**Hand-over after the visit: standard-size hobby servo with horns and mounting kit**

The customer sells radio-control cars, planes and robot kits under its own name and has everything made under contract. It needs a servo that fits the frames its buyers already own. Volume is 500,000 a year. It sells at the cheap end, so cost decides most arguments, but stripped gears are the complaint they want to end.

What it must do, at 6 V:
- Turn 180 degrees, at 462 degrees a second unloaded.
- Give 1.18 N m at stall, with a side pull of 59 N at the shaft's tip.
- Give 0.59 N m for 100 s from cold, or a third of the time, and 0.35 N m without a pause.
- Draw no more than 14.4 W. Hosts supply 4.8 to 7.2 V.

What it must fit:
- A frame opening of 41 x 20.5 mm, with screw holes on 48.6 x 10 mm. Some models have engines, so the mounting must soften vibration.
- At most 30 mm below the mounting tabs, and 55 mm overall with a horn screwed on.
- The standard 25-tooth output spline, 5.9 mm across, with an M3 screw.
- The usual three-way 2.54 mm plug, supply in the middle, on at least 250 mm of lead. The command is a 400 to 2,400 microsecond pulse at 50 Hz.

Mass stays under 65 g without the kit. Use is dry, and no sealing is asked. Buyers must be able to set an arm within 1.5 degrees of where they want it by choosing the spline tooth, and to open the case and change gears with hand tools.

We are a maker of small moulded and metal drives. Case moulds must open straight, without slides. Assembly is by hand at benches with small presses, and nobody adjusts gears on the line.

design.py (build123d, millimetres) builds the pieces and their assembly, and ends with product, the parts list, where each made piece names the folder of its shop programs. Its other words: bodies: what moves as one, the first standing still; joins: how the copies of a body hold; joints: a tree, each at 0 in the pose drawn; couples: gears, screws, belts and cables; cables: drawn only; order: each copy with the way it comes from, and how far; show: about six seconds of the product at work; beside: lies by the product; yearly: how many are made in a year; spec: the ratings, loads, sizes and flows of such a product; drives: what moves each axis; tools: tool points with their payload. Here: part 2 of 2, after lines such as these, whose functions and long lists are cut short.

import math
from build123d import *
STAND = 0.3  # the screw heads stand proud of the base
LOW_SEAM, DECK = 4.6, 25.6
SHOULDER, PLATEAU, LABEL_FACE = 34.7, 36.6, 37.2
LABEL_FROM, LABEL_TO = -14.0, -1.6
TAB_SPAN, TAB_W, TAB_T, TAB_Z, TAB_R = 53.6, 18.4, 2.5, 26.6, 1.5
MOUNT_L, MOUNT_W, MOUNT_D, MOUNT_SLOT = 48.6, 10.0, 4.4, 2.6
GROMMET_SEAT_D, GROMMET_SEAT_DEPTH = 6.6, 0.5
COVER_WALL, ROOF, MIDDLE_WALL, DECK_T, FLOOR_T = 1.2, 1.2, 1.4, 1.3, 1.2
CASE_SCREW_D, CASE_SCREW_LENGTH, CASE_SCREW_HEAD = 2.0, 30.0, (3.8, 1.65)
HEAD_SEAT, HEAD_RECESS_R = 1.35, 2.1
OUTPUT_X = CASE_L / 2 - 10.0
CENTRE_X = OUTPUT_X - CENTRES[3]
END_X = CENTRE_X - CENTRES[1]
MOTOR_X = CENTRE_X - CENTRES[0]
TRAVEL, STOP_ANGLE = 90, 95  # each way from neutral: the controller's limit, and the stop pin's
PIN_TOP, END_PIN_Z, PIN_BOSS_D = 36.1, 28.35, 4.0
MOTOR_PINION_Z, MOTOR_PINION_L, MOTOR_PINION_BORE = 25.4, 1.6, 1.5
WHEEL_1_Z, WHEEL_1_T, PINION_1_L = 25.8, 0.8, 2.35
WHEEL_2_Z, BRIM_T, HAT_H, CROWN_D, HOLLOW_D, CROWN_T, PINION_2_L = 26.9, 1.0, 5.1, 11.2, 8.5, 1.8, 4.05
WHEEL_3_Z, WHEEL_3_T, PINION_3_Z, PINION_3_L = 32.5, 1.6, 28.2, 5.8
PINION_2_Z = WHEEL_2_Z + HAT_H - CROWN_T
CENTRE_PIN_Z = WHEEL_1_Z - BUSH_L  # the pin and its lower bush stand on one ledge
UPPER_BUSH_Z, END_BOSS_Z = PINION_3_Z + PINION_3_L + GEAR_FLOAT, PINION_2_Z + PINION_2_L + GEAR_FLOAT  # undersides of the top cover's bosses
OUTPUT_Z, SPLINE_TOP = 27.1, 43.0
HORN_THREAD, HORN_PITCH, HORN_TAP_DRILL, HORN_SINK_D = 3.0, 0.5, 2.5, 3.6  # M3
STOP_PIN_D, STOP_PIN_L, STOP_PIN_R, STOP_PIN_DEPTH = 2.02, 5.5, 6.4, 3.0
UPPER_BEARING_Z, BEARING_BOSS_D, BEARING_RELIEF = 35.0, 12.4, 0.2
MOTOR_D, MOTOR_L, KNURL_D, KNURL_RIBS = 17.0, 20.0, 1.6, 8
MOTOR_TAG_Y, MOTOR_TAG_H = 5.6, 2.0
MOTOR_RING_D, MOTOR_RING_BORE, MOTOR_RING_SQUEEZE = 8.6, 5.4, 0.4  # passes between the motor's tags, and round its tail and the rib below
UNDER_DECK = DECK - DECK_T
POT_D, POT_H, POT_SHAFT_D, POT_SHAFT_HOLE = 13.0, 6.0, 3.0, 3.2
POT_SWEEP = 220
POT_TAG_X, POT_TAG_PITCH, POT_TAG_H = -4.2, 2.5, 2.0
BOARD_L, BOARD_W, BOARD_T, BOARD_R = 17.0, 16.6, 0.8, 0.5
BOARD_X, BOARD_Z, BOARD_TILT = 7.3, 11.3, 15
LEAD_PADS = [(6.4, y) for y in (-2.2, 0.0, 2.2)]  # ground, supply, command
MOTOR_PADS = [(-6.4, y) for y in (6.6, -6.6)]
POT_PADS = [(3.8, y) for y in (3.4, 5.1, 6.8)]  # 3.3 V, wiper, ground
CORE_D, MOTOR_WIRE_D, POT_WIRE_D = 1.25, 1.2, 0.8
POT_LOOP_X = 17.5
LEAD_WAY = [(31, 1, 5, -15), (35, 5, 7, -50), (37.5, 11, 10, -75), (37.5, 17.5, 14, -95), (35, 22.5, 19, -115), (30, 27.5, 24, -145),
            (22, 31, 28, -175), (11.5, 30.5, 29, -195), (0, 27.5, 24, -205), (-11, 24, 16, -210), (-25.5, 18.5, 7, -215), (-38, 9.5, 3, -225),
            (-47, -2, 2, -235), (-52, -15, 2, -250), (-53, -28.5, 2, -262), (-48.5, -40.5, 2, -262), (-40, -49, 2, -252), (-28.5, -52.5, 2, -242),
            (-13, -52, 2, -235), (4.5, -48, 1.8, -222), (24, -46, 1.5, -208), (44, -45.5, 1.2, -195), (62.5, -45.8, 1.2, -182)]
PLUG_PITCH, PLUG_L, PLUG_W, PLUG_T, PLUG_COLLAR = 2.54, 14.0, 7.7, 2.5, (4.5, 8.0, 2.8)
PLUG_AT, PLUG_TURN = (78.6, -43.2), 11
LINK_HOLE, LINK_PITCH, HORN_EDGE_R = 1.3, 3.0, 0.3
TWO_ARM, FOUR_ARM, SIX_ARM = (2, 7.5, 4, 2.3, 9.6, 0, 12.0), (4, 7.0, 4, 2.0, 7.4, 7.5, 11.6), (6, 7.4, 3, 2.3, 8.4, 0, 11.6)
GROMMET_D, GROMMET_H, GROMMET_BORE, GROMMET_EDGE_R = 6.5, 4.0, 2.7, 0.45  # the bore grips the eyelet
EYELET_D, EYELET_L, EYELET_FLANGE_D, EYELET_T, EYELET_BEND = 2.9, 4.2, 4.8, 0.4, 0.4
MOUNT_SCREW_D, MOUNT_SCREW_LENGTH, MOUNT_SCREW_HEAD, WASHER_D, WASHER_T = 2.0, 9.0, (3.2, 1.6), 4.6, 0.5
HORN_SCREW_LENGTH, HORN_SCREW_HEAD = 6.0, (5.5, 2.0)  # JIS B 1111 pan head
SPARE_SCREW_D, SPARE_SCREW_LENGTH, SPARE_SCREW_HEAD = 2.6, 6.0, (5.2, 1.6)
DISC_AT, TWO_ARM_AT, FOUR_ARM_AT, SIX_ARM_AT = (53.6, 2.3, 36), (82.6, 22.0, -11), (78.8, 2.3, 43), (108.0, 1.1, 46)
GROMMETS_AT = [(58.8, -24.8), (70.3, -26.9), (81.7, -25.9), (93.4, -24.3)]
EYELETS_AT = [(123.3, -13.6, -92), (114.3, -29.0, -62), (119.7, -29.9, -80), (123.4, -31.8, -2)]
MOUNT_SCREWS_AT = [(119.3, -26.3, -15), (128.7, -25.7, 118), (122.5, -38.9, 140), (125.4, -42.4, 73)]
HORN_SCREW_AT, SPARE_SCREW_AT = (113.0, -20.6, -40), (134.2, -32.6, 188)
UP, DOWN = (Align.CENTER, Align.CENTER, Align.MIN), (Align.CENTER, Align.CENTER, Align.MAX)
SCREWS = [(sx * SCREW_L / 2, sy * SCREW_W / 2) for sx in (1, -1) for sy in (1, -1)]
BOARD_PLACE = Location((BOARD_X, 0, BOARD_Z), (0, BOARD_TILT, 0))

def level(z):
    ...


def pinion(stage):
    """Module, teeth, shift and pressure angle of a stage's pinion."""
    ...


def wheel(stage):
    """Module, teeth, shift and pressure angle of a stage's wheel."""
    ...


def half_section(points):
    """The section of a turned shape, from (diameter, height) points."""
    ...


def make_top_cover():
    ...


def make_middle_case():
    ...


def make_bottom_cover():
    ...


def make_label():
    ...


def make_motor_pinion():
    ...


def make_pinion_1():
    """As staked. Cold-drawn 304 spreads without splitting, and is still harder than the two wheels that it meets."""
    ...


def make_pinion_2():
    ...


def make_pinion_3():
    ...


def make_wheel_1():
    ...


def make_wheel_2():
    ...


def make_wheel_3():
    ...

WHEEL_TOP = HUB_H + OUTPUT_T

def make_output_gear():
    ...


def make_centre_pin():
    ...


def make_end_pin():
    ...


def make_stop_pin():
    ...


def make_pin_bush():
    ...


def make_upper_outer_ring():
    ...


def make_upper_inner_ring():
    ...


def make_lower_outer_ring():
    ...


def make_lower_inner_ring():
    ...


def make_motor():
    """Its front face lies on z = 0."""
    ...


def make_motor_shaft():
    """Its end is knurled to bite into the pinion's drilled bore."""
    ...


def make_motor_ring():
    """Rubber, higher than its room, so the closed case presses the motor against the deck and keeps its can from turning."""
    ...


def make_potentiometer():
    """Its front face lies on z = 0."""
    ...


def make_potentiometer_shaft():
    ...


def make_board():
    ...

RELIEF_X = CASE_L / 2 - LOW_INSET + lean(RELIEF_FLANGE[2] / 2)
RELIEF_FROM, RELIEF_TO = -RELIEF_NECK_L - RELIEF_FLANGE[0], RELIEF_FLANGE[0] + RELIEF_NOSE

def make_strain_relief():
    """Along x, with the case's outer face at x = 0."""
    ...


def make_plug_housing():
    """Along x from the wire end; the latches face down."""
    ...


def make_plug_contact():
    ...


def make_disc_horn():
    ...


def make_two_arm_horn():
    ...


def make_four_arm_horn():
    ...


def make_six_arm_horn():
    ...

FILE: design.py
def make_grommet():
    with BuildPart() as grommet:
        Cylinder(GROMMET_D / 2, GROMMET_H, align=UP)
        with BuildSketch(level(GROMMET_H / 2)):  # the groove takes a tab
            Circle(GROMMET_D)
            Circle(MOUNT_D / 2, mode=Mode.SUBTRACT)
        extrude(amount=(TAB_T - GROMMET_SEAT_DEPTH) / 2, both=True, mode=Mode.SUBTRACT)
        fillet(grommet.edges().filter_by(GeomType.CIRCLE).group_by(SortBy.RADIUS)[-1], GROMMET_EDGE_R)
        Hole(GROMMET_BORE / 2)
    return grommet.part


def make_eyelet():
    """Its flange lies on z = 0 and its tube points to -z."""
    inner, outer = EYELET_D / 2 - EYELET_T, EYELET_D / 2
    with BuildPart() as eyelet:
        with BuildSketch(Plane.XZ) as section:
            Polygon((inner, -EYELET_L), (outer, -EYELET_L), (outer, -EYELET_T), (EYELET_FLANGE_D / 2, -EYELET_T), (EYELET_FLANGE_D / 2, 0), (inner, 0), align=None)
            fillet(section.vertices().sort_by_distance((inner, 0))[0], EYELET_BEND + EYELET_T)
            fillet(section.vertices().sort_by_distance((outer, -EYELET_T))[0], EYELET_BEND)
        revolve()
    return eyelet.part


def cross_head_screw(d, length, head, pointed, washer=None):
    """The head bears on z = 0 and the shank points to -z."""
    head_d, head_h = head
    tip = [(0, -length), (0.2 * d, -length), (d, 0.8 * d - length)] if pointed else [(0, -length), (0.76 * d, -length), (d, 0.12 * d - length)]
    with BuildPart() as screw:
        Cylinder(head_d / 2, head_h, align=UP)
        fillet(screw.edges().group_by(Axis.Z)[-1], 0.55 * head_h)
        revolve(half_section([*tip, (d, 0), (0, 0)]))
        if washer:
            Cylinder(washer[0] / 2, washer[1], align=UP)
        for plane in (Plane.XZ, Plane.YZ):
            with BuildSketch(plane):
                Polygon((-0.3 * head_d, head_h), (-0.1 * head_d, 0.3 * head_h), (0.1 * head_d, 0.3 * head_h), (0.3 * head_d, head_h), align=None)
            extrude(amount=0.06 * head_d, both=True, mode=Mode.SUBTRACT)
    return screw.part


def make_case_screw():
    return cross_head_screw(CASE_SCREW_D, CASE_SCREW_LENGTH, CASE_SCREW_HEAD, True)


def make_mounting_screw():
    return cross_head_screw(MOUNT_SCREW_D, MOUNT_SCREW_LENGTH, MOUNT_SCREW_HEAD, True, (WASHER_D, WASHER_T))


def make_horn_screw():
    return cross_head_screw(HORN_THREAD, HORN_SCREW_LENGTH, HORN_SCREW_HEAD, False)


def make_spare_screw():
    return cross_head_screw(SPARE_SCREW_D, SPARE_SCREW_LENGTH, SPARE_SCREW_HEAD, True)


def at(x, y, z):
    """A point of the servo, which stands on its screw heads."""
    return [x, y, z + STAND]


def on_axis(x, z, turn=0.0, flip=False):
    return Location(at(x, 0, z), (0, 0, turn)) * Rot(180 * flip, 0, 0)


def flat(x, y, turn=0.0):
    return Location((x, y, 0), (0, 0, turn))


def lying(x, y, turn, rim_d, foot_d, reach):
    """A screw or eyelet that lies on the rim of its head and on a foot that far along its shank."""
    tilt = math.atan((rim_d - foot_d) / 2 / reach)
    return Location((x, y, rim_d / 2 * math.cos(tilt)), (0, 0, turn)) * Rot(0, math.degrees(tilt) - 90, 0)


PLUG_PLACE = Location((*PLUG_AT, PLUG_COLLAR[2] / 2), (0, 0, PLUG_TURN))


def on_board(pad, z):
    return at(*(BOARD_PLACE * Pos(*pad, z)).position)


BOARD_UP = Vector(0, 0, 1).rotate(Axis.Y, BOARD_TILT)


def lead_core(side):
    """One core of the ribbon from its pad to its contact: -1 ground, 0 supply, 1 command."""
    way = [(Vector(at(RELIEF_X + x, 0, LOW_SEAM)), 0) for x in (RELIEF_FROM, RELIEF_TO)] + [(Vector(p[:3]), p[3]) for p in LEAD_WAY] + [(PLUG_PLACE.position, -180)]
    points = [["case", on_board(LEAD_PADS[side + 1], 0), list(-BOARD_UP)]]
    for k, (point, twist) in enumerate(way[:-1]):
        ahead = Vector(1, 0, 0) if k < 2 else ((way[k + 1][0] - point).normalized() + (point - way[k - 1][0]).normalized()).normalized()
        across = Vector(0, 0, 1).cross(ahead).normalized().rotate(Axis((0, 0, 0), ahead), twist)
        points.append(["case", list(point + across * side * CORE_D), list(ahead)])
    inward = list(Vector(1, 0, 0).rotate(Axis.Z, PLUG_TURN))
    return points + [["case", list((PLUG_PLACE * Pos(x, -side * PLUG_PITCH, 0)).position), inward] for x in (0, 5)]


def motor_wire(k):
    side, z = (1, -1)[k], UNDER_DECK - MOTOR_L - 0.7 * MOTOR_TAG_H
    return [["case", on_board(MOTOR_PADS[k], 0), list(-BOARD_UP)], ["case", at(MOTOR_X + 5.5, side * 6.0, z), [-1, 0, 0]],
            ["case", at(MOTOR_X + 0.15, side * MOTOR_TAG_Y, z), [-1, 0, 0]]]


def pot_wire(k):
    """It lies in a loop, long enough to solder the board outside the case."""
    y, z = (k - 1) * POT_TAG_PITCH, UNDER_DECK - POT_H - 0.7 * POT_TAG_H
    pad, layer = on_board(POT_PADS[k], BOARD_T), z + (k - 1.5) * (POT_WIRE_D + 0.1)
    return [["case", at(OUTPUT_X + POT_TAG_X + 0.15, y, z), [1, -0.6, 0]], ["case", at(POT_LOOP_X - 3.5, y - 2.5, layer), [1, 0, 0]],
            ["case", at(POT_LOOP_X, y + 1, layer), [0, 1, 0]], ["case", at(POT_LOOP_X - 3, pad[1] - 0.5, layer - 0.8), [-1, 0.3, -0.4]], ["case", pad, list(-BOARD_UP)]]


if __name__ == "__main__":
    case_screw, contact, grommet, eyelet, mounting_screw = make_case_screw(), make_plug_contact(), make_grommet(), make_eyelet(), make_mounting_screw()
    pin_bush, servo = make_pin_bush(), Location(at(0, 0, 0))
    assembly = Compound(children=[
        servo * make_middle_case(),  # Middle case-1
        servo * make_top_cover(),  # Top cover-1
        servo * make_bottom_cover(),  # Bottom cover-1
        *[Location(at(x, y, HEAD_SEAT), (180, 0, 0)) * case_screw for x, y in SCREWS],  # Case screw
        on_axis((LABEL_FROM + LABEL_TO) / 2, LABEL_FACE) * make_label(),  # Label-1
        on_axis(MOTOR_X, UNDER_DECK) * make_motor(),  # Motor-1
        on_axis(MOTOR_X, UNDER_DECK - MOTOR_L - 0.5) * make_motor_shaft(),  # Motor shaft-1
        on_axis(MOTOR_X, MOTOR_PINION_Z) * make_motor_pinion(),  # Motor pinion-1
        on_axis(MOTOR_X, FLOOR_T - MOTOR_RING_SQUEEZE / 2) * make_motor_ring(),  # Motor ring-1
        *[on_axis(CENTRE_X, z) * pin_bush for z in (CENTRE_PIN_Z, UPPER_BUSH_Z)],  # Pin bush
        on_axis(CENTRE_X, CENTRE_PIN_Z) * make_centre_pin(),  # Centre pin-1
        on_axis(END_X, END_PIN_Z) * make_end_pin(),  # End pin-1
        on_axis(CENTRE_X, WHEEL_1_Z, 180 / wheel(1)[1]) * make_wheel_1(),  # First wheel-1
        on_axis(CENTRE_X, WHEEL_1_Z) * make_pinion_1(),  # First pinion-1
        on_axis(END_X, WHEEL_2_Z, 180 / wheel(2)[1]) * make_wheel_2(),  # Second wheel-1
        on_axis(END_X, PINION_2_Z) * make_pinion_2(),  # Second pinion-1
        on_axis(CENTRE_X, WHEEL_3_Z, 180 / wheel(3)[1]) * make_wheel_3(),  # Third wheel-1
        on_axis(CENTRE_X, PINION_3_Z + PINION_3_L, flip=True) * make_pinion_3(),  # Third pinion-1
        on_axis(OUTPUT_X, OUTPUT_Z) * make_output_gear(),  # Output gear-1
        on_axis(OUTPUT_X + STOP_PIN_R, OUTPUT_Z + WHEEL_TOP - STOP_PIN_DEPTH) * make_stop_pin(),  # Stop pin-1
        on_axis(OUTPUT_X, UPPER_BEARING_Z) * make_upper_outer_ring(),  # Upper bearing outer ring-1
        on_axis(OUTPUT_X, UPPER_BEARING_Z) * make_upper_inner_ring(),  # Upper bearing inner ring-1
        on_axis(OUTPUT_X, OUTPUT_Z) * make_lower_outer_ring(),  # Lower bearing outer ring-1
        on_axis(OUTPUT_X, OUTPUT_Z) * make_lower_inner_ring(),  # Lower bearing inner ring-1
        on_axis(OUTPUT_X, UNDER_DECK) * make_potentiometer(),  # Potentiometer-1
        on_axis(OUTPUT_X, UNDER_DECK) * make_potentiometer_shaft(),  # Potentiometer shaft-1
        servo * BOARD_PLACE * make_board(),  # Control board-1
        on_axis(RELIEF_X, LOW_SEAM) * make_strain_relief(),  # Strain relief-1
        PLUG_PLACE * make_plug_housing(),  # Plug housing-1
        *[PLUG_PLACE * Pos(0, k * PLUG_PITCH, 0) * contact for k in (1, 0, -1)],  # Plug contact
        flat(*DISC_AT) * make_disc_horn(),  # Disc horn-1
        flat(*TWO_ARM_AT) * make_two_arm_horn(),  # Two-arm horn-1
        flat(*FOUR_ARM_AT) * make_four_arm_horn(),  # Four-arm horn-1
        flat(*SIX_ARM_AT) * make_six_arm_horn(),  # Six-arm horn-1
        *[flat(*place) * grommet for place in GROMMETS_AT],  # Grommet
        *[lying(*place, EYELET_FLANGE_D, EYELET_D, EYELET_L - EYELET_T) * Pos(0, 0, EYELET_T) * eyelet for place in EYELETS_AT],  # Eyelet
        *[lying(*place, WASHER_D, MOUNT_SCREW_D, MOUNT_SCREW_LENGTH - 0.8 * MOUNT_SCREW_D) * mounting_screw for place in MOUNT_SCREWS_AT],  # Mounting screw
        lying(*HORN_SCREW_AT, HORN_SCREW_HEAD[0], HORN_THREAD, HORN_SCREW_LENGTH - 0.12 * HORN_THREAD) * make_horn_screw(),  # Horn screw-1
        lying(*SPARE_SCREW_AT, SPARE_SCREW_HEAD[0], SPARE_SCREW_D, SPARE_SCREW_LENGTH - 0.8 * SPARE_SCREW_D) * make_spare_screw(),  # Spare screw-1
    ])

MOTOR = "brushed DC motor 17 x 23 with knurled shaft, 6 V, 23200 rpm, 2.0 ohm, 5.3 mN m at 2.6 A"
POT = f"servo potentiometer 13 mm, 5k linear, {POT_SWEEP} deg, split acetal blade shaft"
PLUG = "JR plug, 3 way, 2.54 mm, with crimp contacts, for DC supply and signal, 3 A"
MR106, MR95 = "ball bearing MR106, open, 6 x 10 x 2.5", "ball bearing MR95, open, 5 x 9 x 2.5"
BLACK, STEEL_GEAR = "#1b1b1d plastic", "alloy steel 42CrMo4"
KIT = ["Disc horn-1", "Two-arm horn-1", "Four-arm horn-1", "Six-arm horn-1", "Horn screw-1", "Spare screw-1",
       *[f"{name}-{k}" for name in ("Grommet", "Eyelet", "Mounting screw") for k in (1, 2, 3, 4)]]
CONTACTS = [f"Plug contact-{k}" for k in (1, 2, 3)]
ABOVE, BELOW = [0, 0, 1], [0, 0, -1]


def hinge(name, x, z):
    return {"name": name, "type": "hinge", "on": "case", "moves": name, "at": at(x, 0, z), "axis": [0, 0, 1]}


def kit_screw(name, d, pitch, length, grams):
    thread = {"male": True, "d": d, "pitch": pitch, "from": [0, 0, 0], "to": [0, 0, -length]}
    return {"bought": name, "material": "steel", "finish": "nickel", "grams": grams, "threads": [thread]}


def mesh(stage, follows, drive, between):
    return {"follows": follows, "drive": drive, "ratio": -wheel(stage)[1] / pinion(stage)[1], "between": between}


product = {
    "name": "Standard metal-gear hobby servo with horns and mounting kit",
    "yearly": 500000,
    "pieces": {
        "Middle case": {"folder": "middle_case", "material": "ABS", "finish": "#2a2a2d plastic"},
        "Top cover": {"folder": "top_cover", "material": "ABS", "finish": "#2a2a2d plastic"},
        "Bottom cover": {"folder": "bottom_cover", "material": "ABS", "finish": "#2a2a2d plastic"},
        "Case screw": {"bought": "TAPPING 2x30"},
        "Label": {"folder": "label", "material": "PET", "finish": "#4a1c3c plastic"},
        "Motor": {"bought": MOTOR, "material": "steel", "finish": "zinc steel", "grams": 16.5},
        "Motor shaft": {"bought": MOTOR, "material": "steel", "finish": "steel", "grams": 0.4},
        "Motor pinion": {"folder": "motor_pinion", "material": "brass C360", "finish": "brass"},
        "Motor ring": {"folder": "motor_ring", "material": "rubber NBR", "finish": "black rubber"},
        "Pin bush": {"folder": "pin_bush", "material": "brass C360", "finish": "brass"},
        "Centre pin": {"folder": "centre_pin", "material": "bearing steel 100Cr6", "finish": "steel"},
        "End pin": {"folder": "end_pin", "material": "bearing steel 100Cr6", "finish": "steel"},
        "First wheel": {"folder": "first_wheel", "material": "steel C45", "finish": "steel"},
        "First pinion": {"folder": "first_pinion", "material": "stainless steel 304", "finish": "steel"},
        "Second wheel": {"folder": "second_wheel", "material": "brass C360", "finish": "brass"},
        "Second pinion": {"folder": "second_pinion", "material": STEEL_GEAR, "finish": "steel"},
        "Third wheel": {"folder": "third_wheel", "material": "steel C45", "finish": "steel"},
        "Third pinion": {"folder": "third_pinion", "material": STEEL_GEAR, "finish": "steel"},
        "Output gear": {"folder": "output_gear", "material": "brass C360", "finish": "brass"},
        "Stop pin": {"folder": "stop_pin", "material": "bearing steel 100Cr6", "finish": "steel"},
        "Upper bearing outer ring": {"bought": MR106, "material": "steel", "finish": "steel", "grams": 0.45},
        "Upper bearing inner ring": {"bought": MR106, "material": "steel", "finish": "steel", "grams": 0.2},
        "Lower bearing outer ring": {"bought": MR95, "material": "steel", "finish": "steel", "grams": 0.4},
        "Lower bearing inner ring": {"bought": MR95, "material": "steel", "finish": "steel", "grams": 0.18},
        "Potentiometer": {"bought": POT, "material": "PBT-GF30", "finish": "dark green plastic", "grams": 1.5},
        "Potentiometer shaft": {"bought": POT, "material": "acetal (POM)", "finish": BLACK, "grams": 0.1},
        "Control board": {"folder": "control_board", "material": "FR4", "finish": "green plastic"},
        "Strain relief": {"folder": "strain_relief", "material": "TPE", "finish": "black rubber"},
        "Plug housing": {"bought": PLUG, "material": "PA6", "finish": BLACK, "grams": 0.2},
        "Plug contact": {"bought": PLUG, "material": "brass", "finish": "tin", "grams": 0.08},
        "Disc horn": {"folder": "disc_horn", "material": "PA6", "finish": BLACK},
        "Two-arm horn": {"folder": "two_arm_horn", "material": "PA6", "finish": BLACK},
        "Four-arm horn": {"folder": "four_arm_horn", "material": "PA6", "finish": BLACK},
        "Six-arm horn": {"folder": "six_arm_horn", "material": "PA6", "finish": BLACK},
        "Grommet": {"folder": "grommet", "material": "rubber NBR", "finish": "black rubber"},
        "Eyelet": {"folder": "eyelet", "material": "brass C260", "finish": "brass"},
        "Mounting screw": kit_screw("washer-head tapping screw 2 x 9, cross recess", MOUNT_SCREW_D, -0.9, MOUNT_SCREW_LENGTH, 0.3),
        "Horn screw": kit_screw("pan-head machine screw M3 x 6, JIS B 1111, cross recess", HORN_THREAD, HORN_PITCH, HORN_SCREW_LENGTH, 0.5),
        "Spare screw": kit_screw("low pan-head tapping screw 2.6 x 6, cross recess", SPARE_SCREW_D, -1.1, SPARE_SCREW_LENGTH, 0.4),
    },
    "bodies": {
        "case": ["Middle case-1"],
        "output": ["Output gear-1", "Stop pin-1", "Upper bearing inner ring-1", "Lower bearing outer ring-1", "Potentiometer shaft-1"],
        "third gear": ["Third wheel-1", "Third pinion-1"],
        "second gear": ["Second wheel-1", "Second pinion-1"],
        "first gear": ["First wheel-1", "First pinion-1"],
        "rotor": ["Motor shaft-1", "Motor pinion-1"],
    },
    # The centre pin and the bearings' inner rings are slip fits, shut in by the closed case, which also holds the motor by its rubber ring; the label is self-adhesive
    "joins": [
        ["Motor pinion-1", "Motor shaft-1", "press"], ["First pinion-1", "First wheel-1", "stake"], ["Second pinion-1", "Second wheel-1", "press"],
        ["Third pinion-1", "Third wheel-1", "press"], ["Stop pin-1", "Output gear-1", "press"], ["Pin bush-1", "Middle case-1", "press"],
        ["Pin bush-2", "Top cover-1", "press"], ["End pin-1", "Middle case-1", "press"], ["Upper bearing outer ring-1", "Top cover-1", "press"],
        ["Lower bearing outer ring-1", "Output gear-1", "press"],
        ["Potentiometer-1", "Middle case-1", "snap"], ["Label-1", "Top cover-1", "glue"],
    ],
    "joints": [
        {**hinge("output", OUTPUT_X, UPPER_BEARING_Z), "range": [-TRAVEL, TRAVEL]},
        hinge("third gear", CENTRE_X, WHEEL_3_Z), hinge("second gear", END_X, WHEEL_3_Z), hinge("first gear", CENTRE_X, WHEEL_2_Z), hinge("rotor", MOTOR_X, UNDER_DECK),
    ],
    "couples": [
        mesh(4, "third gear", "output", ["Third pinion-1", "Output gear-1"]),
        mesh(3, "second gear", "third gear", ["Second pinion-1", "Third wheel-1"]),
        mesh(2, "first gear", "second gear", ["First pinion-1", "Second wheel-1"]),
        mesh(1, "rotor", "first gear", ["Motor pinion-1", "First wheel-1"]),
    ],
    # The range is the controller's; the stop pin meets its blocks 5 degrees further on, and the potentiometer's ends lie 15 beyond that.
    # The rating is for intermittent duty, as a hobby servo's is: 0.59 N m for 100 s from cold, or a third of the time; 0.35 N m without a pause.
    # Beyond that the controller turns the current down, so that the motor's can stays within 50 K of the room.
    "drives": [{"joint": "output", "by": ["Motor-1", "Motor shaft-1"], "rated": 0.59, "peak": 1.18, "speed": 462, "brake": False,
                "duty": "rated is intermittent: 100 s from cold, or a third of the time; 0.35 N m continuous"}],
    "tools": [{"on": "Output gear-1", "at": at(OUTPUT_X, TWO_ARM[1] + (TWO_ARM[2] - 1) * LINK_PITCH, SPLINE_TOP + 1), "payload_kg": 3.6}],
    # Supply rail: 4.8 to 7.2 V from the host, 2.6 A and 14.4 W at most, by the red and brown cores (22 AWG) to J1, then through the fuse F1 (4 A, fast, surface-mounted). The host stops the servo by cutting it.
    # Logic rail: 3.3 V, 10 mA, from the regulator U2, for the controller U1 and the potentiometer.
    # Command: the orange core to J1 and through a series resistor to U1; 400 to 2400 microseconds at 50 Hz.
    # Motor: H-bridge Q3 to Q6 (SiS454DN and SiS443DN), interlocked by the level shifters Q1 and Q2, by the two red wires (24 AWG).
    # Potentiometer: three wires to RV1's pads; the wiper goes to U1's analogue input. There is no holding brake, fan or stop button.
    # U1's program closes the position loop, keeps the bridge's dead time, limits travel, heat, the winding's current (2.6 A) and the servo's whole draw (14.4 W), and brakes the motor when the pulse or the wiper is lost.
    "cables": [
        *[{"d": CORE_D, "finish": colour, "through": lead_core(side)} for side, colour in ((-1, "#4a2218 plastic"), (0, "#d8281c plastic"), (1, "#f59114 plastic"))],
        *[{"d": MOTOR_WIRE_D, "finish": "red plastic", "through": motor_wire(k)} for k in (0, 1)],
        *[{"d": POT_WIRE_D, "finish": colour, "through": pot_wire(k)} for k, colour in enumerate(("red plastic", "white plastic", "black plastic"))],
    ],
    # U1 is programmed at TP1 when the board is tested.
    # The lead, with relief and plug on it, and the wires are soldered to the board before it is stowed, the motor's tags after; the gears are greased
    "order": [
        {"put": ["Middle case-1"]},
        {"put": ["Pin bush-1"], "from": ABOVE, "travel": 8},
        {"group": "first gear", "steps": [{"put": ["First wheel-1"]}, {"put": ["First pinion-1"], "from": ABOVE, "travel": 5}]},
        {"put": ["@first gear"], "path": [[0, 0, 0.58], [0, -25, 0]]},
        {"put": ["Centre pin-1", "End pin-1"], "from": ABOVE, "travel": 20},
        {"put": ["Potentiometer-1", "Potentiometer shaft-1"], "from": BELOW, "travel": 30},
        {"group": "second gear", "steps": [{"put": ["Second wheel-1"]}, {"put": ["Second pinion-1"], "from": ABOVE, "travel": 5}]},
        {"put": ["@second gear"], "from": ABOVE, "travel": 15},
        {"group": "output gear", "steps": [{"put": ["Output gear-1"]}, {"put": ["Stop pin-1"], "from": ABOVE, "travel": 15},
                                           {"put": ["Lower bearing outer ring-1", "Lower bearing inner ring-1"], "from": BELOW, "travel": 5}]},
        {"put": ["@output gear"], "from": ABOVE, "travel": 15},
        {"group": "third gear", "steps": [{"put": ["Third wheel-1"]}, {"put": ["Third pinion-1"], "from": BELOW, "travel": 5}]},
        {"put": ["@third gear"], "from": ABOVE, "travel": 20},
        {"group": "top cover", "steps": [{"put": ["Top cover-1"]}, {"put": ["Pin bush-2"], "from": BELOW, "travel": 15},
                                         {"put": ["Upper bearing outer ring-1", "Upper bearing inner ring-1"], "from": BELOW, "travel": 15}]},
        {"put": ["@top cover"], "from": ABOVE, "travel": 22},
        {"group": "motor", "steps": [{"put": ["Motor-1", "Motor shaft-1"]}, {"put": ["Motor pinion-1"], "from": ABOVE, "travel": 5}]},
        {"put": ["@motor"], "from": BELOW, "travel": 30},
        {"put": ["Control board-1"], "from": BELOW, "travel": 15},
        {"put": ["Strain relief-1"], "from": BELOW, "travel": 8},
        {"put": ["Motor ring-1"], "from": BELOW, "travel": 15},
        {"put": ["Bottom cover-1"], "from": BELOW, "travel": 15},
        {"put": [f"Case screw-{k}" for k in (1, 2, 3, 4)], "from": BELOW, "travel": 35},
        {"put": ["Label-1"], "from": ABOVE, "travel": 10},
        {"put": ["Plug housing-1", *CONTACTS], "from": ABOVE, "travel": 10},
        {"put": KIT, "from": ABOVE, "travel": 10},
    ],
    "show": [{"move": {"output": TRAVEL}, "seconds": 1.2}, {"move": {"output": -TRAVEL}, "seconds": 2}, {"move": {"output": 45}, "seconds": 1.4},
             {"move": {"output": -30}, "seconds": 0.8}, {"move": {"output": 0}, "seconds": 0.6}],
    "beside": KIT,
    # Loads: the peak torque, and the pull on the shaft that it gives with a link 20 mm out.
    "spec": {"grams": 55, "volts": 6, "watts": 14.4,
             "loads": [{"joint": "output", "newton_metres": 1.18}, {"on": "Output gear-1", "newtons": 59, "way": [0, 1, 0], "at": at(OUTPUT_X, 0, SPLINE_TOP)}]},
}
